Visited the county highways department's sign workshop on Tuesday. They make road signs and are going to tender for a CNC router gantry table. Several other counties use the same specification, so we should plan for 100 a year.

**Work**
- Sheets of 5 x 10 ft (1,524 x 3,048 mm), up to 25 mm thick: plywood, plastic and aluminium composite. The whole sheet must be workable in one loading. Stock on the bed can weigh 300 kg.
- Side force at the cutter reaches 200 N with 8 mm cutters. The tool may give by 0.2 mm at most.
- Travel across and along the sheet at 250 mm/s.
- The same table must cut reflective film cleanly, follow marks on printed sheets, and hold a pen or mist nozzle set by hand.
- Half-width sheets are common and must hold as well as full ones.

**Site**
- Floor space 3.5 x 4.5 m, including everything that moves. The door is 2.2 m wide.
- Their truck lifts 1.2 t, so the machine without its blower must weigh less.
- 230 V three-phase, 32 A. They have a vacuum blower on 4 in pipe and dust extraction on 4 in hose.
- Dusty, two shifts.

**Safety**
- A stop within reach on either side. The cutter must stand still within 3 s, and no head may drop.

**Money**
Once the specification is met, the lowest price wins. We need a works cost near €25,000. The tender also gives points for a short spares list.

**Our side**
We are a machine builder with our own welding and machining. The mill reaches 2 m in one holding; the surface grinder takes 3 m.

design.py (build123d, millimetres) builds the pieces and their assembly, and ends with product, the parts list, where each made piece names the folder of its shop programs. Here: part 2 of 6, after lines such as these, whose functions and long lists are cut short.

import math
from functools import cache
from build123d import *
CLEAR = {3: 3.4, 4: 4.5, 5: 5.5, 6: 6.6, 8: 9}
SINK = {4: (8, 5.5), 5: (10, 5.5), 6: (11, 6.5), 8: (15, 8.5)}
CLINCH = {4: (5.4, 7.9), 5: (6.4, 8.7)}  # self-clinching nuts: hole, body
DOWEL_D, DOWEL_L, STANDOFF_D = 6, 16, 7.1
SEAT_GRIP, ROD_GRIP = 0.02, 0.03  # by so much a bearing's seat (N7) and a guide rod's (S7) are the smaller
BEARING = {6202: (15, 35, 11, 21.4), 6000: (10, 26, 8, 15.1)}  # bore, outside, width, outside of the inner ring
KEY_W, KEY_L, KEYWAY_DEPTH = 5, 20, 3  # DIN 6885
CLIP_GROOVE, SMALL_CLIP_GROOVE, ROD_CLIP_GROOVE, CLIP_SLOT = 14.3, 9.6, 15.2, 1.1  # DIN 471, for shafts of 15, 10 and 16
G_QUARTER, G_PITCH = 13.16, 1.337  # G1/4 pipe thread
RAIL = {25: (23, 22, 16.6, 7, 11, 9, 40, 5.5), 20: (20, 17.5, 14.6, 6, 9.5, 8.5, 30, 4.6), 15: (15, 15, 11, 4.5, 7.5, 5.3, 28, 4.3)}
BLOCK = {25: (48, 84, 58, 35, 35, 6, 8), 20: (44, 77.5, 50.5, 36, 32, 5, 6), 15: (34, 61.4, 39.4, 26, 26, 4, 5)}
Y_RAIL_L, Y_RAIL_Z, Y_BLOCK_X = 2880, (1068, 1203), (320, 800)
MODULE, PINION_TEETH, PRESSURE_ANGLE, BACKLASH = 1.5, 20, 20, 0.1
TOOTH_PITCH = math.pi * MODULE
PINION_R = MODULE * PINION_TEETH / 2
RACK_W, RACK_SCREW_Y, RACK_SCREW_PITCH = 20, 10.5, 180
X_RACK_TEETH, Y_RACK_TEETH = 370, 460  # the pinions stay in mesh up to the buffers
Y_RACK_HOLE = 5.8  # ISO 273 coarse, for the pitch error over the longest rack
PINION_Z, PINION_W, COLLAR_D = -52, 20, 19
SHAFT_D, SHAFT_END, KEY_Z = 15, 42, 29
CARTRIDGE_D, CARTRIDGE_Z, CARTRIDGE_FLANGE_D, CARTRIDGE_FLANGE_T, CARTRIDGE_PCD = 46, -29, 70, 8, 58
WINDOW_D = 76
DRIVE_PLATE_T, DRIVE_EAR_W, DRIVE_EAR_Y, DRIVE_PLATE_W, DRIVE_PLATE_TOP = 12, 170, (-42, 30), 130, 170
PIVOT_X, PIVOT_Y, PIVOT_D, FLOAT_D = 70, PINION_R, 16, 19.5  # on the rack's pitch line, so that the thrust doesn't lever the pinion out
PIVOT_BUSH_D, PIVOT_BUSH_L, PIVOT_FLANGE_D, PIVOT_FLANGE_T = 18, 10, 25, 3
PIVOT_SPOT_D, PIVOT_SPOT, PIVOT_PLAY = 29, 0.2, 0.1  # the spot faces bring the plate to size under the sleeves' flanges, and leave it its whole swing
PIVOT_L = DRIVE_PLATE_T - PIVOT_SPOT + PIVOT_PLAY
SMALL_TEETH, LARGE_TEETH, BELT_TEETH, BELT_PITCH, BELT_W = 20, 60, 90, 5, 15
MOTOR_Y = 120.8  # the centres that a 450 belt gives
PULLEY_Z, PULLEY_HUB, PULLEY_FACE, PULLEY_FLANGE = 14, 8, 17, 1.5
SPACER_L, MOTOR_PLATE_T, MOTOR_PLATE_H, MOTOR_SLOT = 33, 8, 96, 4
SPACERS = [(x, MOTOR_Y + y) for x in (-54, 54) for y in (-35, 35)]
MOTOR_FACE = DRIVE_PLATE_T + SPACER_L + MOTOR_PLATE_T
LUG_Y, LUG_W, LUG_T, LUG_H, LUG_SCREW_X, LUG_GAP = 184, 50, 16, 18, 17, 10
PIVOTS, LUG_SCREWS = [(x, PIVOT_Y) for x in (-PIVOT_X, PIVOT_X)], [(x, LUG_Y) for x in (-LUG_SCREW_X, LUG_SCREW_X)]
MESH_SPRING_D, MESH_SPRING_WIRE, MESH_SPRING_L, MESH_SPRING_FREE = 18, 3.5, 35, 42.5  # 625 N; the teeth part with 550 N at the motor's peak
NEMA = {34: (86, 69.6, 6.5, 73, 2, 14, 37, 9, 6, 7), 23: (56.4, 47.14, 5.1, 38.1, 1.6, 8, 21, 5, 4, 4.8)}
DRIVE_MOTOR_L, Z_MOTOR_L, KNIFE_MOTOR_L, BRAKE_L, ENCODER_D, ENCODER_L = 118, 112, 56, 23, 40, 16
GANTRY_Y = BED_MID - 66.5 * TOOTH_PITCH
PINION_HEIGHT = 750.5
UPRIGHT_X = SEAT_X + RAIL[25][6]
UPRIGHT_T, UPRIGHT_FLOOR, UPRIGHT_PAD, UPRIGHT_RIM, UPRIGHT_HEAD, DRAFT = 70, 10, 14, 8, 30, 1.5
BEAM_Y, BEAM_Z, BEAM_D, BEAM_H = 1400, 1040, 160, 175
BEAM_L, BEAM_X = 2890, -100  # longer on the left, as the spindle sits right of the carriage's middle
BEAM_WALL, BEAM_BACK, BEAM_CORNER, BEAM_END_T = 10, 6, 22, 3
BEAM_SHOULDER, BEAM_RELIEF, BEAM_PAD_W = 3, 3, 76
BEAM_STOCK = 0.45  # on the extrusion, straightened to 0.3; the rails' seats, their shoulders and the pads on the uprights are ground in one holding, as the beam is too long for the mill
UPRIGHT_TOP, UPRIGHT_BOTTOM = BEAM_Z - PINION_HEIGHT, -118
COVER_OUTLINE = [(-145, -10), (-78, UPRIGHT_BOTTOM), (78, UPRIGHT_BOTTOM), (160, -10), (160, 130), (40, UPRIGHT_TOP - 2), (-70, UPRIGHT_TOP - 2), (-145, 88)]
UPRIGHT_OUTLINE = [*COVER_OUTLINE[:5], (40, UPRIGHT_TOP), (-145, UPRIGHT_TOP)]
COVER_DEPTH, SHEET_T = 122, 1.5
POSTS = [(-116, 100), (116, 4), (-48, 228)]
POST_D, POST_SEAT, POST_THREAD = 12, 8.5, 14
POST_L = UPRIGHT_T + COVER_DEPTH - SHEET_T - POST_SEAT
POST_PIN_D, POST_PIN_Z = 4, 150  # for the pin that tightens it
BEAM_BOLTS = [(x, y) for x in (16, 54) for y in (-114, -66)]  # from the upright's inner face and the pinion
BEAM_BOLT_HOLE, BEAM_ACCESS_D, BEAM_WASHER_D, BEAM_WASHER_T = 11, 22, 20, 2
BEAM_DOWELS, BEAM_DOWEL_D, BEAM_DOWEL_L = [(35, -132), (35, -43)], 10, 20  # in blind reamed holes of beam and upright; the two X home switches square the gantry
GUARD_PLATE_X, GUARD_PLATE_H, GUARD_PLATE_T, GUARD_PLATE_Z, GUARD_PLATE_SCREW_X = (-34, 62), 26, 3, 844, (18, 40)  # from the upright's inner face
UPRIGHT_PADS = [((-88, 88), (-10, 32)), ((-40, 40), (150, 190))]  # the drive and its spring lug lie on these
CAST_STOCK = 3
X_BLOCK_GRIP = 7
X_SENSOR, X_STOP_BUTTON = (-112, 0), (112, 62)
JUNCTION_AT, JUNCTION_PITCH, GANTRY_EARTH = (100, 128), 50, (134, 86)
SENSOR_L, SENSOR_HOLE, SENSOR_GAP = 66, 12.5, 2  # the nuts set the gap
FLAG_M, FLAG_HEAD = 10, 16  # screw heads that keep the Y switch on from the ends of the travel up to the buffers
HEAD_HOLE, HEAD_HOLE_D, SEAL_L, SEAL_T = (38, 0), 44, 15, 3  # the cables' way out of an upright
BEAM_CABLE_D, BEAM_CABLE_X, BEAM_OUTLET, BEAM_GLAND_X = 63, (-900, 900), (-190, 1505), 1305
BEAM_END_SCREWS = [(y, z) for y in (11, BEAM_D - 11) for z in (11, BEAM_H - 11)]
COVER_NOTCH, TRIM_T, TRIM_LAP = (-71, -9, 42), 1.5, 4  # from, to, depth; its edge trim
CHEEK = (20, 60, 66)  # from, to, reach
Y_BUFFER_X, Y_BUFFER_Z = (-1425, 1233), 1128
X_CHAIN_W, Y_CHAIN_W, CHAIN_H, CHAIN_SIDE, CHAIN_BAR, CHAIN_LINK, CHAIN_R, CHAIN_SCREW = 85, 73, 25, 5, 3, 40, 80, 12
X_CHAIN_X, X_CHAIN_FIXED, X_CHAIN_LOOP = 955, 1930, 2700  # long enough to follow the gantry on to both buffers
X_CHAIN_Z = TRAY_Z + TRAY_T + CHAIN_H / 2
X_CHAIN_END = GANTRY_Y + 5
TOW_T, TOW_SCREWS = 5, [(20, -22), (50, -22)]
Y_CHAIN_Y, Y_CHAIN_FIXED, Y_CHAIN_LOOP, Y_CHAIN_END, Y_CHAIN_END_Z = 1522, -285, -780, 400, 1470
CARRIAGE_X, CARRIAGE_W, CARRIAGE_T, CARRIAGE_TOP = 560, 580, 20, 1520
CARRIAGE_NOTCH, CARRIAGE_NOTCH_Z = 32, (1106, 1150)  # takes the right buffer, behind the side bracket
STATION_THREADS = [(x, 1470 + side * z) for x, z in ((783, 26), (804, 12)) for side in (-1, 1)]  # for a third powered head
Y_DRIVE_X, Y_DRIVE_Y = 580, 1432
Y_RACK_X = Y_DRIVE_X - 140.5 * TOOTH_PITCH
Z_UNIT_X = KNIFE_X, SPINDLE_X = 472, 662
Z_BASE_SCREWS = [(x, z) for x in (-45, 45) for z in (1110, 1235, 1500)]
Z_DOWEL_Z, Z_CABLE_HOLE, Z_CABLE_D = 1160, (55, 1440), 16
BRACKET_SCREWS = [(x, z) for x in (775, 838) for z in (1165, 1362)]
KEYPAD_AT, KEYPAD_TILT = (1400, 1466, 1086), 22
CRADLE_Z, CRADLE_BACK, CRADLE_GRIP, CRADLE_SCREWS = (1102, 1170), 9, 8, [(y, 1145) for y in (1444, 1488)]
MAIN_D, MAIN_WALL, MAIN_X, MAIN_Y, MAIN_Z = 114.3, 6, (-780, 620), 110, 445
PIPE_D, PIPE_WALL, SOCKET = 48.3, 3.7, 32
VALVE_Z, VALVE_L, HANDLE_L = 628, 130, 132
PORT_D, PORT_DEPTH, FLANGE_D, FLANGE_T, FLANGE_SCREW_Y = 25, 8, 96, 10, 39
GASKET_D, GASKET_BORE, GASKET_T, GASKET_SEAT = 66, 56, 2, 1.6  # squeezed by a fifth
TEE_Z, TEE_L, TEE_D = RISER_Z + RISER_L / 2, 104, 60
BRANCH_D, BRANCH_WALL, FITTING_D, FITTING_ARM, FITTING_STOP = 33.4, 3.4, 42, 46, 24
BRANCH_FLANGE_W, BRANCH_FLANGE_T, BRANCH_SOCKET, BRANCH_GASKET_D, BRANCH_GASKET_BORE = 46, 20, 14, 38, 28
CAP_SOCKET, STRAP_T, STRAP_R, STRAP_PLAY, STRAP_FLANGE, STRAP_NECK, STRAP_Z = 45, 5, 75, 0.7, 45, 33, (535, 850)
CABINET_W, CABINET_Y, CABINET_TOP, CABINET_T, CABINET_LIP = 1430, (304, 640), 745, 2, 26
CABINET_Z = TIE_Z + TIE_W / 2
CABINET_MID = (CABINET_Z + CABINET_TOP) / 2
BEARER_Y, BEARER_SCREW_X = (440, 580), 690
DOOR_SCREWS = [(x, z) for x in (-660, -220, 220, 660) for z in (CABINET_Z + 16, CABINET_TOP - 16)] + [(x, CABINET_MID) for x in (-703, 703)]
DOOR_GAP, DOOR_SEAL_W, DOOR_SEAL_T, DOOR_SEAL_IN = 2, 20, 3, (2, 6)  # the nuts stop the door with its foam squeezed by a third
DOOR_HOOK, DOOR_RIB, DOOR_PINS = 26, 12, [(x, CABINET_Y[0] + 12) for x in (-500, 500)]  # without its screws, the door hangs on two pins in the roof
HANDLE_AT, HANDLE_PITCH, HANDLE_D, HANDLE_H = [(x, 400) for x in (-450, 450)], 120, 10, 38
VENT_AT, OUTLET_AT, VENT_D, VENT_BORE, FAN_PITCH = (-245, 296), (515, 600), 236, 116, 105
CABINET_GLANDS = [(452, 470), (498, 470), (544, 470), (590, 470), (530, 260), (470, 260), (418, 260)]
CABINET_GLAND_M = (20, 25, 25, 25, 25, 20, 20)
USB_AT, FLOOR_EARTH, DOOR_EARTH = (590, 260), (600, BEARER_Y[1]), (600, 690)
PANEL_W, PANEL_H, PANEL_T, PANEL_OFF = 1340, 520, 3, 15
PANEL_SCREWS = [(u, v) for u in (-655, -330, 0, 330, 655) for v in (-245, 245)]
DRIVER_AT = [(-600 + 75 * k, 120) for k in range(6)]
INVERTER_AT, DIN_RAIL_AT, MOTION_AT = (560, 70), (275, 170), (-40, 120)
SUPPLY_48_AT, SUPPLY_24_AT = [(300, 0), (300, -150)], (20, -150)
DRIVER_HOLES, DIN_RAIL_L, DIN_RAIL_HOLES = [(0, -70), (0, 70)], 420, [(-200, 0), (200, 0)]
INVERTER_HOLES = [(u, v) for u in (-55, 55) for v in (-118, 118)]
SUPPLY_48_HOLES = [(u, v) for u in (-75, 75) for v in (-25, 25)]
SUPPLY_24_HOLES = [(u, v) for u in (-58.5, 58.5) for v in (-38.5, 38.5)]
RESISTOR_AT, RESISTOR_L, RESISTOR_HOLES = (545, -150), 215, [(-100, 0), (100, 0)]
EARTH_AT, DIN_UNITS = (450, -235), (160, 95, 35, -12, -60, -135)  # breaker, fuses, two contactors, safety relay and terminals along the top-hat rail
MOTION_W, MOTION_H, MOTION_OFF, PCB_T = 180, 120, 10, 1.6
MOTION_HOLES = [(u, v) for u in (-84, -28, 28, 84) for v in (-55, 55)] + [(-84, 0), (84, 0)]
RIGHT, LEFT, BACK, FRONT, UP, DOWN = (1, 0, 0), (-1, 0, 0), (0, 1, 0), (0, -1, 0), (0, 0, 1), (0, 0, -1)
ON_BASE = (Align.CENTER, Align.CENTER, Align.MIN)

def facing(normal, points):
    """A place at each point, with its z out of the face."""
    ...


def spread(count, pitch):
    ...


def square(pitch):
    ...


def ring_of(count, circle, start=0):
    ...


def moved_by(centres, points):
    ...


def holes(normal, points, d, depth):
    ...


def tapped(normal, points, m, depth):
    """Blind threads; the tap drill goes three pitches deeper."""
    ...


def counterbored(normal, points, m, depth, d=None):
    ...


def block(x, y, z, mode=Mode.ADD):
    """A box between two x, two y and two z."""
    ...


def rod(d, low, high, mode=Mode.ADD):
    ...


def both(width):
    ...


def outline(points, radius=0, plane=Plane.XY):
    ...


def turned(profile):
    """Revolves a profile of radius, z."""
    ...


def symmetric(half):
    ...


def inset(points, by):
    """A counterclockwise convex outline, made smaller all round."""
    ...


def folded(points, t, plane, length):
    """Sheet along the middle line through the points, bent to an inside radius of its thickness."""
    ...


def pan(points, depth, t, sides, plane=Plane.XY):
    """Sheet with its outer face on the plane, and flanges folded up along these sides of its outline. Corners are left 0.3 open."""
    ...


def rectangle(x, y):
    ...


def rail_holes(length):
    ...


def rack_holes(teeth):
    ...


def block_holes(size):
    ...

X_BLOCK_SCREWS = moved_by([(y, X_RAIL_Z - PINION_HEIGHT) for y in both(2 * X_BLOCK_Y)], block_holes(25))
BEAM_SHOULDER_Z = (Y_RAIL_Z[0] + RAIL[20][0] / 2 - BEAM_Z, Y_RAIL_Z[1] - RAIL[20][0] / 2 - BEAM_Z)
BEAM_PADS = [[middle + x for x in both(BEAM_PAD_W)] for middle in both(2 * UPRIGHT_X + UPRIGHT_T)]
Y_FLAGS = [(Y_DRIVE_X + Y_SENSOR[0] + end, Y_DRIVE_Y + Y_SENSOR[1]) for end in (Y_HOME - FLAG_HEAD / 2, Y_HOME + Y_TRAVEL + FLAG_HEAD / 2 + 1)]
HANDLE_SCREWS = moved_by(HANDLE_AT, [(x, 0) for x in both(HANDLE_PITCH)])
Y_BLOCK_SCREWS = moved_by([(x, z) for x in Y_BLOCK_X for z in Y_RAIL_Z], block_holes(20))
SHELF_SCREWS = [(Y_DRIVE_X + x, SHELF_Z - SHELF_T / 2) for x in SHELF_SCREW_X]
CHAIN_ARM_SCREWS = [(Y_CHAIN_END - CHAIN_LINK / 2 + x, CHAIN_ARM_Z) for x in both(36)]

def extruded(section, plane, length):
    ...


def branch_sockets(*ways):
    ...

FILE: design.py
def make_reducing_tee():
    with BuildPart() as tee:
        rod(TEE_D, *both(TEE_L))
        branch_sockets(RIGHT)
        rod(PIPE_D - 2 * PIPE_WALL, *both(TEE_L), Mode.SUBTRACT)
        for way in (UP, DOWN):
            holes(way, [Vector(way) * TEE_L / 2], PIPE_D + 0.1, SOCKET)
    return tee.part


def make_branch_tee():
    with BuildPart() as tee:
        branch_sockets(LEFT, RIGHT, UP)
    return tee.part


def make_branch_elbow():
    bore = BRANCH_D - 2 * BRANCH_WALL
    with BuildPart() as elbow:
        with BuildLine(Plane.XZ) as middle:
            FilletPolyline((-FITTING_ARM, 0), (0, 0), (0, FITTING_ARM), radius=FITTING_STOP - 2)
        with BuildSketch(Plane.YZ.offset(-FITTING_ARM)):
            Circle(FITTING_D / 2)
            Circle(bore / 2, mode=Mode.SUBTRACT)
        sweep(path=middle.line)
        for way in (LEFT, UP):
            holes(way, [Vector(way) * FITTING_ARM], BRANCH_D + 0.1, FITTING_ARM - FITTING_STOP)
    return elbow.part


def make_branch_flange():
    """Lies under a plank on z = 0, with its gasket in the recess."""
    with BuildPart() as flange:
        extrude(outline(rectangle(both(BRANCH_FLANGE_W), both(FLANGE_D)), 9), -BRANCH_FLANGE_T)
        holes(UP, [(0, 0, 0)], BRANCH_D - 2 * BRANCH_WALL, BRANCH_FLANGE_T)
        holes(UP, [(0, 0, 0)], BRANCH_GASKET_D + 1.6, GASKET_SEAT)
        holes(DOWN, [(0, 0, -BRANCH_FLANGE_T)], BRANCH_D + 0.2, BRANCH_SOCKET)
        holes(UP, [(0, y, 0) for y in both(2 * FLANGE_SCREW_Y)], CLEAR[6], BRANCH_FLANGE_T)
    return flange.part


def make_deck_flange():
    """Lies under a plank on z = 0; its recess spans the port, and the gasket lies in the step round it."""
    bore, socket, recess, step = PIPE_D / 2 - PIPE_WALL, PIPE_D / 2 + 0.1, GASKET_BORE / 2, GASKET_D / 2 + 0.8
    with BuildPart() as flange:
        turned([(recess, -GASKET_SEAT), (step, -GASKET_SEAT), (step, 0), (FLANGE_D / 2, 0), (FLANGE_D / 2, -FLANGE_T), (socket + 6, -FLANGE_T), (socket + 6, -FLANGE_T - 20), (socket + 1, -FLANGE_T - 20),
                (socket, -FLANGE_T - 19), (socket, -FLANGE_T), (bore, -FLANGE_T), (bore, -5), (recess, -5)])
        holes(UP, [(0, y, 0) for y in both(2 * FLANGE_SCREW_Y)], CLEAR[6], FLANGE_T)
    return flange.part


def make_pipe_cap():
    with BuildPart() as cap:
        rod(MAIN_D + 12, -CAP_SOCKET, 14)
        fillet(cap.edges().sort_by(Axis.Z)[-1], 18)
        rod(MAIN_D + 0.1, -CAP_SOCKET, 0, Mode.SUBTRACT)
    return cap.part


def make_pipe_coupling():
    """The blower's 4 in pipe goes into its open end."""
    with BuildPart() as coupling:
        rod(MAIN_D + 12, -CAP_SOCKET, CAP_SOCKET + 4)
        rod(MAIN_D + 0.1, -CAP_SOCKET, 0, Mode.SUBTRACT)
        rod(MAIN_D - 2 * MAIN_WALL, 0, 4, Mode.SUBTRACT)
        rod(MAIN_D + 0.1, 4, CAP_SOCKET + 4, Mode.SUBTRACT)
    return coupling.part


def make_valve_body():
    with BuildPart() as body:
        turned([(r, z) for z, r in symmetric([(VALVE_L / 2, 0), (VALVE_L / 2, 30), (32, 30), (24, 37)])])
        with Locations(*facing(FRONT, [(0, 0, 0)])):
            rod(30, 0, 56)
            rod(16.2, 0, 56, Mode.SUBTRACT)
        Sphere(29.1, mode=Mode.SUBTRACT)
        rod(38, -VALVE_L / 2, VALVE_L / 2, Mode.SUBTRACT)
        for way in (UP, DOWN):
            holes(way, [Vector(way) * VALVE_L / 2], PIPE_D + 0.1, SOCKET)
    return body.part


def make_valve_handle():
    """Ball, stem and handle, drawn shut."""
    with BuildPart() as handle:
        Sphere(29)
        with Locations(*facing(FRONT, [(0, 0, 0)])):
            rod(16, 0, 58)
            rod(36, 56.5, 78)
        holes(RIGHT, [(30, 0, 0)], 38, 60)
        extrude(outline(symmetric([(0, -16), (HANDLE_L / 2, -10), (HANDLE_L / 2, 10), (0, 16)]), 6, Plane.XZ.offset(64)), 16, dir=FRONT)
    return handle.part


def make_coupler_sleeve():
    with BuildPart() as sleeve:
        rod(PIPE_D + 10, -24, 24)
        rod(PIPE_D - 0.08, -24, 24, Mode.SUBTRACT)
    return sleeve.part


def make_hose_clip():
    """Drawn tight: it squeezes the sleeve's wall by an eighth."""
    with BuildPart() as clip:
        rod(PIPE_D + 10.4, -5, 5)
        with Locations(*facing(FRONT, [(PIPE_D / 2 + 9, 0, 0)])):
            rod(9, -10, 14)
        rod(PIPE_D + 8.8, -5, 5, Mode.SUBTRACT)
    return clip.part


def make_gauge_case():
    """Its thread is sealed with PTFE tape."""
    with BuildPart() as case:
        rod(G_QUARTER, -11, 0)
        block(both(14), both(14), (0, 26))
        with Locations(*facing(FRONT, [(0, 0, 54)])):
            rod(62, -14, 14)
            rod(57, 10, 14, Mode.SUBTRACT)
    return case.part


def make_gauge_dial():
    with BuildPart() as dial:
        with Locations(*facing(FRONT, [(0, 0, 54)])):
            rod(57, 10, 11)
            block((-0.7, 0.7), (-5, 22), (11, 12))
    return dial.part


# ---------------------------------------------------------------- Cabinet

def make_cabinet_shell():
    """Floor, back and roof, with a lip for the door above and below."""
    half = CABINET_T / 2
    front, back, low, high = CABINET_Y[0] + half, CABINET_Y[1] - half, CABINET_Z + half, CABINET_TOP - half
    with BuildPart() as shell:
        folded([(front, CABINET_Z + CABINET_LIP), (front, low), (back, low), (back, high), (front, high), (front, CABINET_TOP - CABINET_LIP)], CABINET_T, Plane.YZ, CABINET_W)
        holes(FRONT, [(x, CABINET_Y[0], z) for x, z in DOOR_SCREWS[:-2]], STANDOFF_D, CABINET_T)
        holes(UP, [(x, y, CABINET_TOP) for x, y in DOOR_PINS], 6, CABINET_T)
        holes(DOWN, [(x, y, CABINET_Z) for x in both(2 * BEARER_SCREW_X) for y in BEARER_Y], CLEAR[6], CABINET_T)
        holes(DOWN, [(*FLOOR_EARTH, CABINET_Z)], CLEAR[5], CABINET_T)
        holes(BACK, [(u, CABINET_Y[1], CABINET_MID + v) for u, v in PANEL_SCREWS], STANDOFF_D, CABINET_T)
    return shell.part


def cabinet_side():
    with BuildPart() as side:
        extrude(outline(rectangle(CABINET_Y, (CABINET_Z, CABINET_TOP)), 2 * CABINET_T), CABINET_T)
    return side.part


def make_cabinet_jamb():
    """Fills the rim of the doorway between the shell's two lips; the cabinet's side is at x = 0."""
    with BuildPart() as jamb:
        block((-CABINET_LIP, 0), both(CABINET_TOP - CABINET_Z - 2 * CABINET_LIP), (0, CABINET_T))
        holes(DOWN, [(DOOR_SCREWS[-1][0] - CABINET_W / 2, 0)], STANDOFF_D, CABINET_T)
    return jamb.part


def make_cabinet_vent_side():
    with BuildPart() as side:
        add(cabinet_side())
        holes(DOWN, [OUTLET_AT], VENT_BORE, CABINET_T)
        holes(DOWN, moved_by([OUTLET_AT], square(FAN_PITCH)), CLEAR[4], CABINET_T)
    return side.part


def make_cabinet_gland_side():
    with BuildPart() as side:
        add(cabinet_side())
        for at, m in [*zip(CABINET_GLANDS, CABINET_GLAND_M), (USB_AT, 20)]:
            holes(DOWN, [at], m + 0.2, CABINET_T)
    return side.part


def make_cabinet_door():
    """Its inside lies on z = 0. The top flange hooks over the roof's pins, and the bottom one stiffens it."""
    t, low, high = CABINET_T, CABINET_Z + 1 + CABINET_T / 2, CABINET_TOP + CABINET_T / 2
    with BuildPart() as door:
        folded([(low, t + DOOR_RIB), (low, t / 2), (high, t / 2), (high, t - DOOR_HOOK)], t, Plane.YZ, CABINET_W + 2 * t)
        holes(DOWN, [*DOOR_SCREWS, DOOR_EARTH, *HANDLE_SCREWS], CLEAR[5], t)
        holes(DOWN, [VENT_AT], VENT_BORE, t)
        holes(DOWN, moved_by([VENT_AT], square(FAN_PITCH)), CLEAR[4], t)
        with BuildSketch(Plane.XZ.offset(-CABINET_TOP)):
            with Locations(*[(x, CABINET_Y[0] - DOOR_GAP - y) for x, y in DOOR_PINS]):
                SlotOverall(12, CLEAR[6], rotation=90)
        extrude(amount=-t, mode=Mode.SUBTRACT)
    return door.part


def make_door_seal():
    with BuildPart() as seal:
        with BuildSketch():
            with Locations((0, CABINET_MID)):
                size = CABINET_W - 2 * DOOR_SEAL_IN[0], CABINET_TOP - CABINET_Z - 2 * DOOR_SEAL_IN[1]
                Rectangle(*size)
                Rectangle(*[length - 2 * DOOR_SEAL_W for length in size], mode=Mode.SUBTRACT)
        extrude(amount=-DOOR_SEAL_T)
        holes(UP, DOOR_SCREWS, STANDOFF_D + 1, DOOR_SEAL_T)
    return seal.part


def make_door_handle():
    with BuildPart() as handle:
        with BuildLine(Plane.XZ) as middle:
            FilletPolyline(*symmetric([(HANDLE_PITCH / 2, 0), (HANDLE_PITCH / 2, HANDLE_H - HANDLE_D / 2)]), radius=1.5 * HANDLE_D)
        with BuildSketch():
            with Locations((HANDLE_PITCH / 2, 0)):
                Circle(HANDLE_D / 2)
        sweep(path=middle.line)
        holes(DOWN, [(x, 0) for x in both(HANDLE_PITCH)], 5, 12)
    return handle.part


def make_mounting_panel():
    with BuildPart() as panel:
        extrude(outline(rectangle(both(PANEL_W), both(PANEL_H)), 5, Plane.XY.offset(-PANEL_T)), PANEL_T)
        holes(UP, PANEL_SCREWS, CLEAR[5], PANEL_T)
        holes(UP, moved_by(DRIVER_AT, DRIVER_HOLES) + moved_by([INVERTER_AT], INVERTER_HOLES) + moved_by([DIN_RAIL_AT], DIN_RAIL_HOLES) + moved_by([RESISTOR_AT], RESISTOR_HOLES), 4, PANEL_T)
        holes(UP, moved_by(SUPPLY_48_AT, SUPPLY_48_HOLES), CLEAR[4], PANEL_T)
        holes(UP, moved_by([SUPPLY_24_AT], SUPPLY_24_HOLES), CLEAR[3], PANEL_T)
        holes(UP, moved_by([MOTION_AT], MOTION_HOLES), 3, PANEL_T)
        holes(UP, [EARTH_AT], 5, PANEL_T)
    return panel.part


def make_motion_board():
    with BuildPart() as board:
        block(both(MOTION_W), both(MOTION_H), (0, PCB_T))
        holes(DOWN, MOTION_HOLES, 3.2, PCB_T)
    return board.part


def make_usb_socket():
    with BuildPart() as socket:
        rod(20, -18, 0)
        rod(26, 0, 4)
        block(both(8.5), both(7.8), (-5, 4), Mode.SUBTRACT)
    return socket.part


def make_earth_tag():
    with BuildPart() as tag:
        rod(10, 0, 0.8)
        block((0, 16), both(5), (0, 0.8))
        with Locations(*facing(RIGHT, [(9, 0, 2.8)])):
            rod(5.4, 0, 8)
        rod(5.3, 0, 0.8, Mode.SUBTRACT)
    return tag.part


def make_air_inlet():
    with BuildPart() as inlet:
        turned([(0, 0), (VENT_D / 2, 0), (VENT_D / 2, 16), (VENT_D / 2 - 4, 20), (VENT_D / 2 - 22, 20), (VENT_D / 2 - 32, 4), (0, 4)])
        for y in spread(8, 13):
            with Locations((0, y, 0)):
                Box(2 * math.sqrt(58**2 - (abs(y) + 4) ** 2), 8, 10, mode=Mode.SUBTRACT)
        holes(DOWN, square(FAN_PITCH), CLEAR[4], 4)
    return inlet.part


def make_fan_frame():
    with BuildPart() as frame:
        for z in (0, 33):
            extrude(outline(rectangle(both(120), both(120)), 6, Plane.XY.offset(z)), 5)
        rod(119, 0, 38)
        rod(115.6, 0, 38, Mode.SUBTRACT)
        rod(54, 33.5, 38)
        block(both(117), both(5), (33.5, 38))
        block(both(5), both(117), (33.5, 38))
        holes(DOWN, square(FAN_PITCH), 4.3, 38)
    return frame.part


def make_fan_rotor():
    with BuildPart() as rotor:
        rod(54, 3, 33.5)
        with PolarLocations(39, 5):
            with Locations((0, 0, 17)):
                Box(30, 36, 1.6, rotation=(38, 0, 0))
    return rotor.part


def power_supply(length, width, height, screws, m, depth):
    """Its screw terminals lie on the step at +x."""
    with BuildPart() as supply:
        block(both(length), both(width), (0, height))
        block((length / 2 - 17, length / 2), both(width - 4), (height / 2, height), Mode.SUBTRACT)
        with Locations((length / 2 - 8, 0, height / 2)):
            with GridLocations(1, 9.5, 1, 7):
                Box(12, 8, 5, align=ON_BASE)
        with Locations((-10, 0, height)):
            with GridLocations(12, 1, 9, 1):
                Box(5, width - 30, 2, mode=Mode.SUBTRACT)
        holes(DOWN, screws, m, depth)
    return supply.part


def make_motor_supply():
    return power_supply(225, 124, 41, SUPPLY_48_HOLES, 4, 4)


def make_control_supply():
    return power_supply(159, 97, 30, SUPPLY_24_HOLES, 3, 2.5)


def make_stepper_driver():
    with BuildPart() as driver:
        block(both(52), both(150), (0, 3))
        block((-26, 8), both(128), (3, 97))
        for z in range(12, 97, 12):
            block((8, 26), both(128), (z, z + 2))
        for y in (-32, 32):
            block((-16, -4), (y - 22, y + 22), (97, 109))  # plug-in terminals
        holes(DOWN, DRIVER_HOLES, CLEAR[4], 3)
    return driver.part


def make_inverter():
    with BuildPart() as inverter:
        block(both(130), both(250), (0, 4))
        block(both(130), both(220), (4, 160))
        chamfer(inverter.edges().group_by(Axis.Z)[-1], 5)
        block(both(70), (10, 90), (160, 166))
        with Locations((0, 0, 8)):
            with GridLocations(8, 1, 15, 1):
                Box(6, 220, 56, align=ON_BASE, mode=Mode.SUBTRACT)  # its fan blows up between the fins
        holes(DOWN, INVERTER_HOLES, CLEAR[4], 4)
    return inverter.part


def make_braking_resistor():
    with BuildPart() as resistor:
        block(both(RESISTOR_L), both(60), (0, 3))
        block(both(RESISTOR_L - 30), both(60), (3, 30))
        holes(DOWN, RESISTOR_HOLES, CLEAR[4], 3)
    return resistor.part


def make_din_rail():
    """EN 60715 top-hat rail, 35 x 7.5."""
    with BuildPart() as rail:
        extrude(outline(symmetric([(12.5, 1), (12.5, 7.5), (17.5, 7.5), (17.5, 6.5), (13.5, 6.5), (13.5, 0)]), plane=Plane.YZ), DIN_RAIL_L / 2, both=True)
        holes(DOWN, DIN_RAIL_HOLES, CLEAR[4], 1)
    return rail.part


def din_unit(width, height, depth):
    """A unit that clips on the top-hat rail, with a shoulder for its terminals above and below."""
    with BuildPart() as unit:
        block(both(width), both(height), (3, depth * 0.7))
        block(both(width), both(45), (3, depth))
        block(both(width), both(35), (6.5, 7.5), Mode.SUBTRACT)
        block(both(width), both(32), (3, 6.5), Mode.SUBTRACT)
        holes(UP, [(x, y, depth * 0.7) for x in spread(int(width // 11), 11) for y in both(height - 14)], 6, 4)
    return unit.part


def make_breaker():
    return din_unit(54, 85, 75)


def make_contactor():
    return din_unit(45, 80, 88)


def make_safety_relay():
    return din_unit(45, 99, 112)


def make_fuse_holder():
    return din_unit(70, 80, 62)


def make_terminal_row():
    return din_unit(100, 64, 48)


# ---------------------------------------------------------------- Rails, racks and drives

def rail_section(size, play):
    width, height, waist = RAIL[size][:3]
    w, n = width / 2 + play, waist / 2 + play
    return outline(symmetric([(w, -play), (w, height * 0.45), (n, height * 0.58), (n, height * 0.68), (w, height * 0.8), (w, height * 0.95 + play), (w - height * 0.05, height + play)]), plane=Plane.YZ)


def profile_rail(size, length):
    _, height, _, hole, head, sink, _, _ = RAIL[size]
    with BuildPart() as rail:
        extrude(rail_section(size, 0), length / 2, both=True)
        with Locations(*[(x, 0, height) for x in rail_holes(length)]):
            CounterBoreHole(hole / 2, head / 2, sink, height)
    return rail.part


def guide_block(size):
    width, length, steel, _, _, m, depth = BLOCK[size]
    top, gap = RAIL[size][6:]
    with BuildPart() as carriage:
        block(both(steel), both(width), (gap, top))
        chamfer(carriage.edges().filter_by(Axis.X).group_by(Axis.Z)[-1], 0.8)
        block(both(length), both(width - 1.5), (gap, top - 1.5))  # end caps with wipers
        extrude(rail_section(size, 0.05), length / 2, both=True, mode=Mode.SUBTRACT)  # preloaded balls bridge this gap without play
        holes(UP, [(u, v, top) for u, v in block_holes(size)], m, depth)
    return carriage.part


def rack(teeth, hole=CLEAR[5]):
    """Along x, its pitch line on y = 0, its teeth toward -y; both ends lie in the middle of a gap, so that lengths butt."""
    lean, half = math.tan(math.radians(PRESSURE_ANGLE)), TOOTH_PITCH / 4 - BACKLASH / 2
    root, tip, end = 1.25 * MODULE, -MODULE, teeth * TOOTH_PITCH / 2
    tooth = [(-half - root * lean, root), (-half - tip * lean, tip), (half + tip * lean, tip), (half + root * lean, root)]
    with BuildPart() as bar:
        block((-end, end), (tip - 1, RACK_W + tip), (0, RACK_W))
        counterbored(UP, [(x, RACK_SCREW_Y, RACK_W) for x in rack_holes(teeth)], 5, RACK_W, hole)
        extrude(outline([(-end, root), *[(x + u, v) for x in spread(teeth, TOOTH_PITCH) for u, v in tooth], (end, root), (end, tip - 2), (-end, tip - 2)]), RACK_W, dir=UP, mode=Mode.SUBTRACT, clean=False)
    return bar.part


def make_x_rack():
    return rack(X_RACK_TEETH)


def make_y_rack():
    return rack(Y_RACK_TEETH, Y_RACK_HOLE)


def pinion_gap():
    """The room between two involute teeth, about +x."""
    base = PINION_R * math.cos(math.radians(PRESSURE_ANGLE))
    involute = lambda r: math.tan(math.acos(base / r)) - math.acos(base / r)
    half = lambda r: (TOOTH_PITCH / 4 + BACKLASH / 2) / PINION_R + involute(max(r, base)) - involute(PINION_R)
    flank = [(r * math.cos(half(r)), r * math.sin(half(r))) for r in (base, PINION_R - MODULE / 3, PINION_R, PINION_R + MODULE / 2, PINION_R + MODULE + 0.2)]
    root = (PINION_R - 1.25 * MODULE, flank[0][1] * 0.9)
    with BuildSketch() as gap:
        with BuildLine():
            Polyline((root[0], 0), root, flank[0])
            Spline(*flank)
            Polyline(flank[-1], (flank[-1][0] + 1, 0), (root[0], 0))
        make_face()
        mirror(about=Plane.XZ)
    return gap.sketch


def keyway(shaft_d, z):
    """For a DIN 6885 key 5 x 5 x 20, on +x."""
    with BuildSketch(Plane.YZ.offset(shaft_d / 2 - KEYWAY_DEPTH)) as slot:
        with Locations((0, z)):
            SlotOverall(KEY_L, KEY_W, rotation=90)
    extrude(slot.sketch, KEY_W, mode=Mode.SUBTRACT)


def pinion_profile():
    tip, shaft, top = PINION_R + MODULE, SHAFT_D / 2, PINION_Z + PINION_W
    return [(0, PINION_Z), (tip - 1, PINION_Z), (tip, PINION_Z + 1), (tip, top), (COLLAR_D / 2, top), (COLLAR_D / 2, CARTRIDGE_Z), (shaft, CARTRIDGE_Z),
            (shaft, DRIVE_PLATE_T), (CLIP_GROOVE / 2, DRIVE_PLATE_T), (CLIP_GROOVE / 2, DRIVE_PLATE_T + CLIP_SLOT), (shaft, DRIVE_PLATE_T + CLIP_SLOT),
            (shaft, SHAFT_END - 1), (shaft - 1, SHAFT_END), (0, SHAFT_END)]


def make_pinion_shaft():
    # Ground to 15 k5 for its bearings, and drawn at 15
    with BuildPart() as pinion:
        turned(pinion_profile())
        gap = pinion_gap()
        with BuildSketch(Plane.XY.offset(PINION_Z)):
            with PolarLocations(0, PINION_TEETH):
                add(gap)
        extrude(amount=PINION_W, mode=Mode.SUBTRACT)
        keyway(SHAFT_D, KEY_Z)
    return pinion.part


def make_bearing_cartridge():
    """Both seats are 35 N7, for 6202 bearings."""
    seat, body, flange, top = (BEARING[6202][1] - SEAT_GRIP) / 2, CARTRIDGE_D / 2 - 0.02, CARTRIDGE_FLANGE_D / 2, DRIVE_PLATE_T
    low, high = CARTRIDGE_Z + BEARING[6202][2], top - BEARING[6202][2]
    with BuildPart() as cartridge:
        turned([(seat + 0.5, CARTRIDGE_Z), (body - 0.5, CARTRIDGE_Z), (body, CARTRIDGE_Z + 0.5), (body, -CARTRIDGE_FLANGE_T), (flange, -CARTRIDGE_FLANGE_T), (flange, 0), (body, 0), (body, top - 1), (body - 1, top),
                (seat + 0.5, top), (seat, top - 0.5), (seat, high), (seat - 3, high), (seat - 3, low), (seat, low), (seat, CARTRIDGE_Z + 0.5)])
        holes(UP, ring_of(3, CARTRIDGE_PCD, 90), CLEAR[5], CARTRIDGE_FLANGE_T)
    return cartridge.part


def make_drive_plate():
    """Swings on a bush about the sleeve at -x; the one at +x has room, and keeps it flat."""
    low, high = DRIVE_EAR_Y
    with BuildPart() as plate:
        extrude(outline(symmetric([(DRIVE_EAR_W / 2, low), (DRIVE_EAR_W / 2, high), (DRIVE_PLATE_W / 2, high), (DRIVE_PLATE_W / 2, DRIVE_PLATE_TOP)]), 9), DRIVE_PLATE_T, dir=UP)
        holes(DOWN, [(0, 0)], CARTRIDGE_D, DRIVE_PLATE_T)
        holes(DOWN, ring_of(3, CARTRIDGE_PCD, 90), 5, DRIVE_PLATE_T)
        holes(DOWN, [(-PIVOT_X, PIVOT_Y)], PIVOT_BUSH_D, DRIVE_PLATE_T)
        holes(DOWN, [(PIVOT_X, PIVOT_Y)], FLOAT_D, DRIVE_PLATE_T)
        holes(UP, [(x, y, DRIVE_PLATE_T) for x, y in PIVOTS], PIVOT_SPOT_D, PIVOT_SPOT)
        holes(DOWN, SPACERS, 6, DRIVE_PLATE_T)
        tapped(BACK, [(0, DRIVE_PLATE_TOP, DRIVE_PLATE_T / 2)], 6, 18)
    return plate.part


def pivot_profile():
    bore, body, flange, top = 4.2, PIVOT_D / 2 - 0.015, PIVOT_FLANGE_D / 2, PIVOT_L + PIVOT_FLANGE_T
    return [(bore, 0), (body - 0.3, 0), (body, 0.3), (body, PIVOT_L), (flange, PIVOT_L), (flange, top - 0.5), (flange - 0.5, top), (bore, top)]


def make_pivot_sleeve():
    """16 f7. An M8 screw clamps it on its whole end face, which passes the thrust on by friction."""
    with BuildPart() as pivot:
        turned(pivot_profile())
    return pivot.part


def make_motor_plate():
    """Its slots let it slide to tension the belt."""
    with BuildPart() as plate:
        with BuildSketch():
            RectangleRounded(DRIVE_PLATE_W, MOTOR_PLATE_H, 9)
            Circle(NEMA[34][3] / 2 + 0.05, mode=Mode.SUBTRACT)
            with Locations(*[(x, y - MOTOR_Y) for x, y in SPACERS]):
                SlotCenterToCenter(MOTOR_SLOT, CLEAR[6], rotation=90, mode=Mode.SUBTRACT)
        extrude(amount=MOTOR_PLATE_T)
        holes(DOWN, square(NEMA[34][1]), 6, MOTOR_PLATE_T)
    return plate.part


def make_spring_lug():
    """A bridge over the tension bolt, which swings under it as the pinion follows the rack."""
    with BuildPart() as lug:
        block(both(LUG_W), both(LUG_T), (0, LUG_H))
        block(both(LUG_GAP), both(LUG_T), (0, LUG_GAP), Mode.SUBTRACT)
        holes(DOWN, [(x, 0) for x in both(2 * LUG_SCREW_X)], CLEAR[6], LUG_H)
    return lug.part

def drive_seat(depth):
    """Cuts the window and the threads that a drive hangs on, up from z = 0."""
    holes(DOWN, [(0, 0)], WINDOW_D, depth)
    holes(DOWN, PIVOTS, 8, depth)
    holes(DOWN, LUG_SCREWS, 6, depth)


def junction_holes(at):
    return moved_by([at], [(0, y) for y in both(JUNCTION_PITCH)])


def sleeve(outer, inner, length):
    with BuildPart() as tube:
        rod(outer, 0, length)
        rod(inner, 0, length, Mode.SUBTRACT)
    return tube.part


def make_mesh_spring():
    return sleeve(MESH_SPRING_D, MESH_SPRING_D - 2 * MESH_SPRING_WIRE, MESH_SPRING_L)


def stepper_length(size, top, length):
    """A length of a stepper behind its flange, with room for the screw heads."""
    side, pitch, *_, corner, room = NEMA[size]
    with BuildSketch(Plane.XY.offset(top)) as section:
        Rectangle(side, side)
        chamfer(section.vertices(), corner)
        with PolarLocations(pitch / math.sqrt(2) + side / 2 - room, 4, 45):
            SlotOverall(side, 2 * room, mode=Mode.SUBTRACT)
    extrude(section.sketch, -length)


def stepper_case(size, length):
    """Flange, stator and rear cap; the socket for its plug is on the side at +x."""
    side, pitch, hole, pilot, boss, shaft, _, front, corner, _ = NEMA[size]
    with BuildPart() as case:
        block(both(side), both(side), (-front, 0))
        chamfer(case.edges().filter_by(Axis.Z), corner)
        rod(pilot, 0, boss)
        holes(UP, square(pitch), hole, front)
        stepper_length(size, -front, length - front)
        block((side / 2, side / 2 + 8), both(16), (4 - length, 16 - length))
        rod(side * 0.55 + 0.6, 15 - length, -front - 2, Mode.SUBTRACT)
        rod(shaft + 0.06, 4 - length, boss, Mode.SUBTRACT)
    return case.part


def stepper_rotor(size, length):
    side, *_, shaft, reach, front, _, _ = NEMA[size]
    with BuildPart() as rotor:
        rod(shaft, 4.2 - length, reach)
        chamfer(rotor.edges().sort_by(Axis.Z)[-1], 0.6)
        rod(side * 0.55, 15.2 - length, -front - 2.2)
        if size == 34:
            keyway(shaft, MOTOR_FACE - KEY_Z)
        else:
            block((shaft / 2 - 0.5, shaft), both(shaft), (reach - 15, reach), Mode.SUBTRACT)
    return rotor.part


def make_z_brake():
    with BuildPart() as brake:
        rod(54, -Z_MOTOR_L - BRAKE_L, -Z_MOTOR_L)
        chamfer(brake.edges().sort_by(Axis.Z)[0], 2)
    return brake.part


def make_knife_encoder():
    """Its index pulse is the home of the knife's angle."""
    with BuildPart() as encoder:
        rod(ENCODER_D, -KNIFE_MOTOR_L - ENCODER_L, -KNIFE_MOTOR_L)
        chamfer(encoder.edges().sort_by(Axis.Z)[0], 1.5)
    return encoder.part


def timing_pulley(teeth, bore, hub):
    """HTD 5M, with a keyway on +x and a thread for its set screw on +y."""
    outer, length = teeth * BELT_PITCH / math.pi - 1.14, PULLEY_HUB + PULLEY_FACE + 2 * PULLEY_FLANGE
    with BuildSketch() as groove:
        Polygon((0.3, 1.625), (-2.16, 1.525), (-2.16, -1.525), (0.3, -1.625), align=None)
        fillet(groove.vertices().sort_by(Axis.X)[:2], 1.48)
    with BuildPart() as pulley:
        rod(hub, 0, PULLEY_HUB)
        rod(outer + 4.65, PULLEY_HUB, length)
        rod(bore, 0, length, Mode.SUBTRACT)
        block((0, bore / 2 + 2.3), both(KEY_W), (0, length), Mode.SUBTRACT)
        holes(BACK, [(0, hub / 2, PULLEY_HUB / 2)], 5, hub / 2)
        with BuildSketch(Plane.XY.offset(PULLEY_HUB + PULLEY_FLANGE)):
            Circle(outer)
            Circle(outer / 2, mode=Mode.SUBTRACT)
            with PolarLocations(outer / 2, teeth):
                add(groove.sketch)
        extrude(amount=PULLEY_FACE, mode=Mode.SUBTRACT)
    return pulley.part


def make_timing_belt():
    """Round the large pulley at the origin and the small one at +y, to the tips of the pulleys' teeth."""
    large, small = (teeth * BELT_PITCH / (2 * math.pi) for teeth in (LARGE_TEETH, SMALL_TEETH))
    lean = math.asin((large - small) / MOTOR_Y)
    with BuildPart() as belt:
        for off, mode in ((1.17, Mode.ADD), (-0.57, Mode.SUBTRACT)):
            low, high = [(r * math.cos(lean), y + r * math.sin(lean)) for r, y in ((large + off, 0), (small + off, MOTOR_Y))]
            with BuildSketch():
                with BuildLine():
                    Line(low, high)
                    ThreePointArc(high, (0, MOTOR_Y + small + off), (-high[0], high[1]))
                    Line((-high[0], high[1]), (-low[0], low[1]))
                    ThreePointArc((-low[0], low[1]), (0, -large - off), low)
                make_face()
            extrude(amount=BELT_W / 2, both=True, mode=mode)
    return belt.part


# ---------------------------------------------------------------- Gantry

def drafted(points, low, high, radius, mode=Mode.ADD):
    """A prism with draft: a body narrows from low to high, a pocket widens."""
    lean = (high - low) * math.tan(math.radians(DRAFT))
    ends = [(points, radius), (inset(points, lean), radius - lean)][:: 1 if mode == Mode.ADD else -1]
    loft([outline(*end, Plane.XY.offset(z)) for end, z in zip(ends, (low, high))], ruled=True, mode=mode)


def upright_pockets():
    """The room for the drive, which the cover closes, and the lightening pocket in front of it."""
    room = inset(COVER_OUTLINE, UPRIGHT_RIM + 2)
    ceiling = UPRIGHT_TOP - UPRIGHT_HEAD
    for near, far in ((5, 4), (6, 7)):
        share = (ceiling - room[far][1]) / (room[near][1] - room[far][1])
        room[near] = (room[far][0] + share * (room[near][0] - room[far][0]), ceiling)
    return room, [(-135, 145), (-91, ceiling), (-135, ceiling)]


def guard_seat(hand):
    """On the drafted front of the right (1) or the left (-1) upright, with x outward."""
    lean = math.radians(DRAFT)
    origin = (hand * (UPRIGHT_OUTLINE[0][0] + CAST_STOCK * math.tan(lean)), GUARD_PLATE_Z - PINION_HEIGHT, 0)
    return Location(Plane(origin, x_dir=(hand * math.sin(lean), 0, math.cos(lean)), z_dir=(-hand * math.cos(lean), 0, math.sin(lean))))


def upright_casting(stock):
    """The right upright as cast, with stock on the faces that are milled. x is along the bed, y up, z outward."""
    shape = [(u, v + (stock + 1) * ((v == UPRIGHT_TOP) - (v == UPRIGHT_BOTTOM))) for u, v in UPRIGHT_OUTLINE]
    with BuildPart() as casting:
        drafted(shape, -stock, UPRIGHT_T + stock, 8)
        for pocket in upright_pockets():
            drafted(pocket, UPRIGHT_FLOOR, UPRIGHT_T + stock, 7, Mode.SUBTRACT)
        for pad in UPRIGHT_PADS:
            drafted(rectangle(*pad), UPRIGHT_FLOOR - 1, UPRIGHT_PAD + stock, 6)
        fillet(casting.edges().filter_by_position(Axis.Z, UPRIGHT_FLOOR - 0.01, UPRIGHT_FLOOR + 0.01), 2.5)
    return casting.part


@cache
def milled_upright():
    """What both uprights have, as on the right one."""
    with BuildPart() as upright:
        add(upright_casting(CAST_STOCK))
        block((-200, 200), (UPRIGHT_BOTTOM, UPRIGHT_TOP), (0, UPRIGHT_T), Mode.INTERSECT)
        for pad in UPRIGHT_PADS:
            block(*[(low - 1, high + 1) for low, high in pad], (UPRIGHT_PAD, UPRIGHT_PAD + 2 * CAST_STOCK), Mode.SUBTRACT)
        drive_seat(UPRIGHT_PAD)
        holes(DOWN, X_BLOCK_SCREWS, CLEAR[6], UPRIGHT_FLOOR)
        holes(UP, [(u, v, UPRIGHT_FLOOR) for u, v in X_BLOCK_SCREWS], SINK[6][0], UPRIGHT_FLOOR - X_BLOCK_GRIP)
        holes(DOWN, POSTS, 6, UPRIGHT_FLOOR)
        holes(UP, [(u, v, UPRIGHT_FLOOR) for u, v in POSTS], POST_D + 2, UPRIGHT_FLOOR - POST_SEAT)
        holes(DOWN, [X_SENSOR], SENSOR_HOLE, UPRIGHT_FLOOR)
        holes(DOWN, junction_holes(JUNCTION_AT), 4, UPRIGHT_FLOOR)
        tapped(BACK, [(y, UPRIGHT_TOP, x) for x, y in BEAM_BOLTS], 10, 21)
        holes(BACK, [(y, UPRIGHT_TOP, x) for x, y in BEAM_DOWELS], BEAM_DOWEL_D, BEAM_DOWEL_L / 2 + 2)
        holes(BACK, [(HEAD_HOLE[1], UPRIGHT_TOP, HEAD_HOLE[0])], HEAD_HOLE_D, UPRIGHT_HEAD + 4)
        with Locations(guard_seat(1)):
            with Locations(*[(x, 0) for x in GUARD_PLATE_SCREW_X]):
                rod(5, -18, 0, Mode.SUBTRACT)
    return upright.part


def make_right_upright():
    with BuildPart() as upright:
        add(milled_upright())
        holes(FRONT, [(y, UPRIGHT_BOTTOM, x) for x, y in TOW_SCREWS], 6, UPRIGHT_RIM + 4)
        holes(DOWN, [GANTRY_EARTH], 5, UPRIGHT_FLOOR)
    return upright.part


def make_left_upright():
    with BuildPart() as upright:
        add(milled_upright())
        mirror(about=Plane.YZ, mode=Mode.REPLACE)
    return upright.part


def make_rail_guard():
    """Pushes offcuts away ahead of the front X block."""
    with BuildPart() as guard:
        extrude(outline(rectangle(GUARD_PLATE_X, both(GUARD_PLATE_H)), 8), GUARD_PLATE_T)
        holes(DOWN, [(x, 0) for x in GUARD_PLATE_SCREW_X], CLEAR[5], GUARD_PLATE_T)
    return guard.part


def head_seal(cables):
    """A slit rubber cap that shuts the hole in an upright's head round its cables; the hole squeezes its skirt by a seventh."""
    with BuildPart() as seal:
        rod(HEAD_HOLE_D + 1, -SEAL_L, 0)
        rod(HEAD_HOLE_D - 2 * SEAL_T, -SEAL_L, 0, Mode.SUBTRACT)
        rod(HEAD_HOLE_D + 2 * SEAL_T, 0, SEAL_T)
        for at, d in cables:
            holes(UP, [(*at, SEAL_T)], d, SEAL_T)
    return seal.part


def make_cable_bush():
    with BuildPart() as bush:
        turned([(r + BEAM_CABLE_D / 2, z) for r, z in ((-3, 2), (3, 2), (3, 0), (0.3, 0), (0.3, -BEAM_WALL - 1), (-1, -BEAM_WALL - 3), (-3, -BEAM_WALL - 3))])
    return bush.part


def drive_cover(hand):
    """Its outer face lies on z = 0; hand is 1 for the left one, and -1 for the right one, which the cables enter from below."""
    with BuildPart() as cover:
        pan([(hand * u, v) for u, v in COVER_OUTLINE][::hand], COVER_DEPTH, SHEET_T, range(len(COVER_OUTLINE)))
        holes(DOWN, [(hand * u, v) for u, v in POSTS], CLEAR[6], SHEET_T)
        holes(DOWN, [(hand * X_STOP_BUTTON[0], X_STOP_BUTTON[1])], 22.3, SHEET_T)
        if hand < 0:
            block((-COVER_NOTCH[0], -COVER_NOTCH[1]), (UPRIGHT_BOTTOM - 1, UPRIGHT_BOTTOM + 3), (COVER_DEPTH - COVER_NOTCH[2], COVER_DEPTH), Mode.SUBTRACT)
    return cover.part


def make_right_drive_cover():
    return drive_cover(-1)


def make_left_drive_cover():
    return drive_cover(1)


def make_edge_trim():
    """Grips the three edges of the right cover's notch."""
    (start, end, depth), top = COVER_NOTCH, COVER_DEPTH - 1
    lap, floor = (-end - TRIM_LAP, -start + TRIM_LAP), COVER_DEPTH - depth
    with BuildPart() as trim:
        block(lap, (UPRIGHT_BOTTOM - TRIM_T, UPRIGHT_BOTTOM + SHEET_T + TRIM_T), (floor - TRIM_LAP, top))
        block(lap, (UPRIGHT_BOTTOM + 0.1, UPRIGHT_BOTTOM + SHEET_T - 0.1), (floor - TRIM_LAP, top), Mode.SUBTRACT)
        block((-end, -start), (UPRIGHT_BOTTOM, UPRIGHT_BOTTOM + SHEET_T), (floor, top))
        block((TRIM_T - end, -start - TRIM_T), (UPRIGHT_BOTTOM - TRIM_T, UPRIGHT_BOTTOM + SHEET_T + TRIM_T), (floor + TRIM_T, top), Mode.SUBTRACT)
    return trim.part


def make_cover_post():
    with BuildPart() as post:
        rod(POST_D, 0, POST_L)
        tapped(DOWN, [(0, 0, 0)], 6, POST_THREAD)
        tapped(UP, [(0, 0, POST_L)], 6, POST_THREAD)
        holes(FRONT, [(0, -POST_D / 2, POST_PIN_Z)], POST_PIN_D, POST_D)
    return post.part


def make_tow_bracket():
    """Steps down from the right upright's underside, at z = 0, to the X chain. x is from the upright's inner face."""
    drop = X_CHAIN_Z + 2 * CHAIN_R + CHAIN_H / 2 - PINION_HEIGHT - UPRIGHT_BOTTOM
    inner = X_CHAIN_X - X_CHAIN_W / 2 - UPRIGHT_X
    with BuildPart() as bracket:
        folded([(-40, -TOW_T / 2), (TOW_T / 2, -TOW_T / 2), (TOW_T / 2, drop + TOW_T / 2), (56, drop + TOW_T / 2)], TOW_T, Plane.YZ.offset((inner + UPRIGHT_T) / 2), UPRIGHT_T - inner)
        holes(UP, TOW_SCREWS, CLEAR[6], TOW_T)
        holes(DOWN, [(X_CHAIN_X - UPRIGHT_X + x, X_CHAIN_END - GANTRY_Y + CHAIN_LINK / 2, drop) for x in both(2 * CHAIN_SCREW)], 5, TOW_T)
    return bracket.part


def beam_section(stock=0):
    """From the beam's front lower edge, with stock on the rails' seats. The field between the rails is their shoulder; the corners are solid for the upper rail and the end plates."""
    c, d, h, s, under, (low, high) = BEAM_CORNER, BEAM_D, BEAM_H, stock, BEAM_STOCK, BEAM_SHOULDER_Z
    relief = lambda z, way: [(-s, z + way * BEAM_RELIEF), (1, z + way * BEAM_RELIEF), (1, z - way), (-1, z - way), (-1, z + way * s), (-BEAM_SHOULDER, z + way * s)]
    rim = [(-s, 2 + s), (2 + under, -under), (d - 2 - under, -under), (d, 2), (d, h - 2), (d - 2, h), (2, h), (-s, h - 2 - s), *relief(high, 1), *relief(low, -1)[::-1]]
    void = [(BEAM_WALL, c), (c - 6, c), (c, c - 6), (c, BEAM_WALL), (d - c, BEAM_WALL), (d - c, c - 6), (d - c + 6, c), (d - BEAM_BACK, c)]
    return rim, [void + [(u, h - v) for u, v in reversed(void)]]


def make_beam():
    """Its origin is over the middle of the bed, on its front lower edge."""
    back = GANTRY_Y - BEAM_Y
    at_uprights = lambda spots, z: [(side * (UPRIGHT_X + x), back + y, z) for side in (-1, 1) for x, y in spots]
    low, high = [[(BEAM_X + x, 0, z - BEAM_Z) for x in rail_holes(Y_RAIL_L)] for z in Y_RAIL_Z]
    with BuildPart() as beam:
        extruded(beam_section(), Plane.YZ.offset(BEAM_X), BEAM_L)
        for pad in BEAM_PADS:
            block(pad, (0, BEAM_D), (-BEAM_STOCK, 0), Mode.SUBTRACT)
        holes(FRONT, low, 5, BEAM_WALL)
        tapped(FRONT, high, 5, 10)
        holes(FRONT, [(x, -BEAM_SHOULDER, Y_BUFFER_Z - BEAM_Z) for x in Y_BUFFER_X], 8, BEAM_WALL + BEAM_SHOULDER)
        holes(DOWN, at_uprights(BEAM_BOLTS, 0), BEAM_BOLT_HOLE, BEAM_WALL)
        holes(DOWN, at_uprights(BEAM_DOWELS, 0), BEAM_DOWEL_D, BEAM_DOWEL_L / 2 + 2)
        holes(UP, at_uprights(BEAM_BOLTS, BEAM_H), BEAM_ACCESS_D, BEAM_WALL)
        holes(UP, [(Y_RACK_X + x, Y_DRIVE_Y + PINION_R + RACK_SCREW_Y - BEAM_Y, BEAM_H) for x in rack_holes(Y_RACK_TEETH)], 5, BEAM_WALL)
        holes(UP, [(Y_CHAIN_FIXED - CHAIN_LINK / 2, Y_CHAIN_Y - BEAM_Y + y, BEAM_H) for y in both(2 * CHAIN_SCREW)], 5, BEAM_WALL)
        holes(UP, [(x, y - BEAM_Y, BEAM_H) for x, y in Y_FLAGS], FLAG_M, BEAM_WALL)
        holes(BACK, [(x, BEAM_D, BEAM_H / 2) for x in BEAM_CABLE_X], BEAM_CABLE_D, BEAM_BACK)
        holes(BACK, [(BEAM_GLAND_X, BEAM_D, BEAM_H / 2)], 20, BEAM_BACK)
        holes(UP, [(BEAM_OUTLET[0], BEAM_OUTLET[1] - BEAM_Y, BEAM_H)], BEAM_CABLE_D, BEAM_WALL)
        for way in (LEFT, RIGHT):
            tapped(way, [(BEAM_X + way[0] * BEAM_L / 2, y, z) for y, z in BEAM_END_SCREWS], 6, 15)
    return beam.part


def make_beam_end_plate():
    with BuildPart() as plate:
        extrude(outline(rectangle((0, BEAM_D), (0, BEAM_H)), 3), BEAM_END_T)
        holes(DOWN, BEAM_END_SCREWS, CLEAR[6], BEAM_END_T)
    return plate.part


def make_keypad_end_plate():
    """The right-hand end plate, with a cheek folded out beside the keypad's cradle."""
    t, (low, high, reach) = BEAM_END_T, CHEEK
    with BuildPart() as plate:
        add(make_beam_end_plate())
        block((-1, 2 * t + 2), (low - t, high + t), (0, t), Mode.SUBTRACT)
        folded([(2 * t + 2, t / 2), (t / 2, t / 2), (t / 2, reach)], t, Plane.XZ.offset(-(low + high) / 2), high - low)
        extrude(outline([(low, reach), (high, reach), (high, reach - (high - low) * math.tan(math.radians(KEYPAD_TILT)))], plane=Plane.YZ), t, dir=RIGHT, mode=Mode.SUBTRACT)
        holes(DOWN, [(y - BEAM_Y, z - BEAM_Z) for y, z in CRADLE_SCREWS], CLINCH[5][0], t)
    return plate.part


def chain_end(width):
    """The end link of a cable chain, along x; its floor lies on z = 0. The cables are tied to it against pull."""
    with BuildPart() as link:
        extrude(outline(rectangle(both(CHAIN_LINK), (0, CHAIN_H)), 4, Plane.XZ), width / 2, both=True)
        block(both(CHAIN_LINK), both(width - 2 * CHAIN_SIDE), (CHAIN_BAR, CHAIN_H), Mode.SUBTRACT)
        holes(DOWN, [(0, y) for y in both(2 * CHAIN_SCREW)], CLEAR[5], CHAIN_BAR)
    return link.part


# ---------------------------------------------------------------- Carriage

def make_carriage_plate():
    """Its front lies on y = 0."""
    front = lambda spots: [(x, 0, z) for x, z in spots]
    units, edge = [(x, 0) for x in Z_UNIT_X], CARRIAGE_X + CARRIAGE_W / 2
    with BuildPart() as plate:
        block([CARRIAGE_X + x for x in both(CARRIAGE_W)], (0, CARRIAGE_T), (BEAM_Z, CARRIAGE_TOP))
        extrude(outline(rectangle((edge - CARRIAGE_NOTCH, edge + CARRIAGE_NOTCH), CARRIAGE_NOTCH_Z), 10, Plane.XZ), CARRIAGE_T, dir=BACK, mode=Mode.SUBTRACT)
        counterbored(FRONT, front(Y_BLOCK_SCREWS), 5, CARRIAGE_T)
        counterbored(FRONT, front(SHELF_SCREWS), 6, CARRIAGE_T)
        holes(FRONT, front(moved_by(units, Z_BASE_SCREWS) + BRACKET_SCREWS + CHAIN_ARM_SCREWS + STATION_THREADS), 6, CARRIAGE_T)
        holes(FRONT, front(moved_by(units, [(0, Z_DOWEL_Z)])), DOWEL_D, DOWEL_L / 2 + 2)
        holes(FRONT, front(moved_by(units, [Z_CABLE_HOLE])), Z_CABLE_D, CARRIAGE_T)
    return plate.part
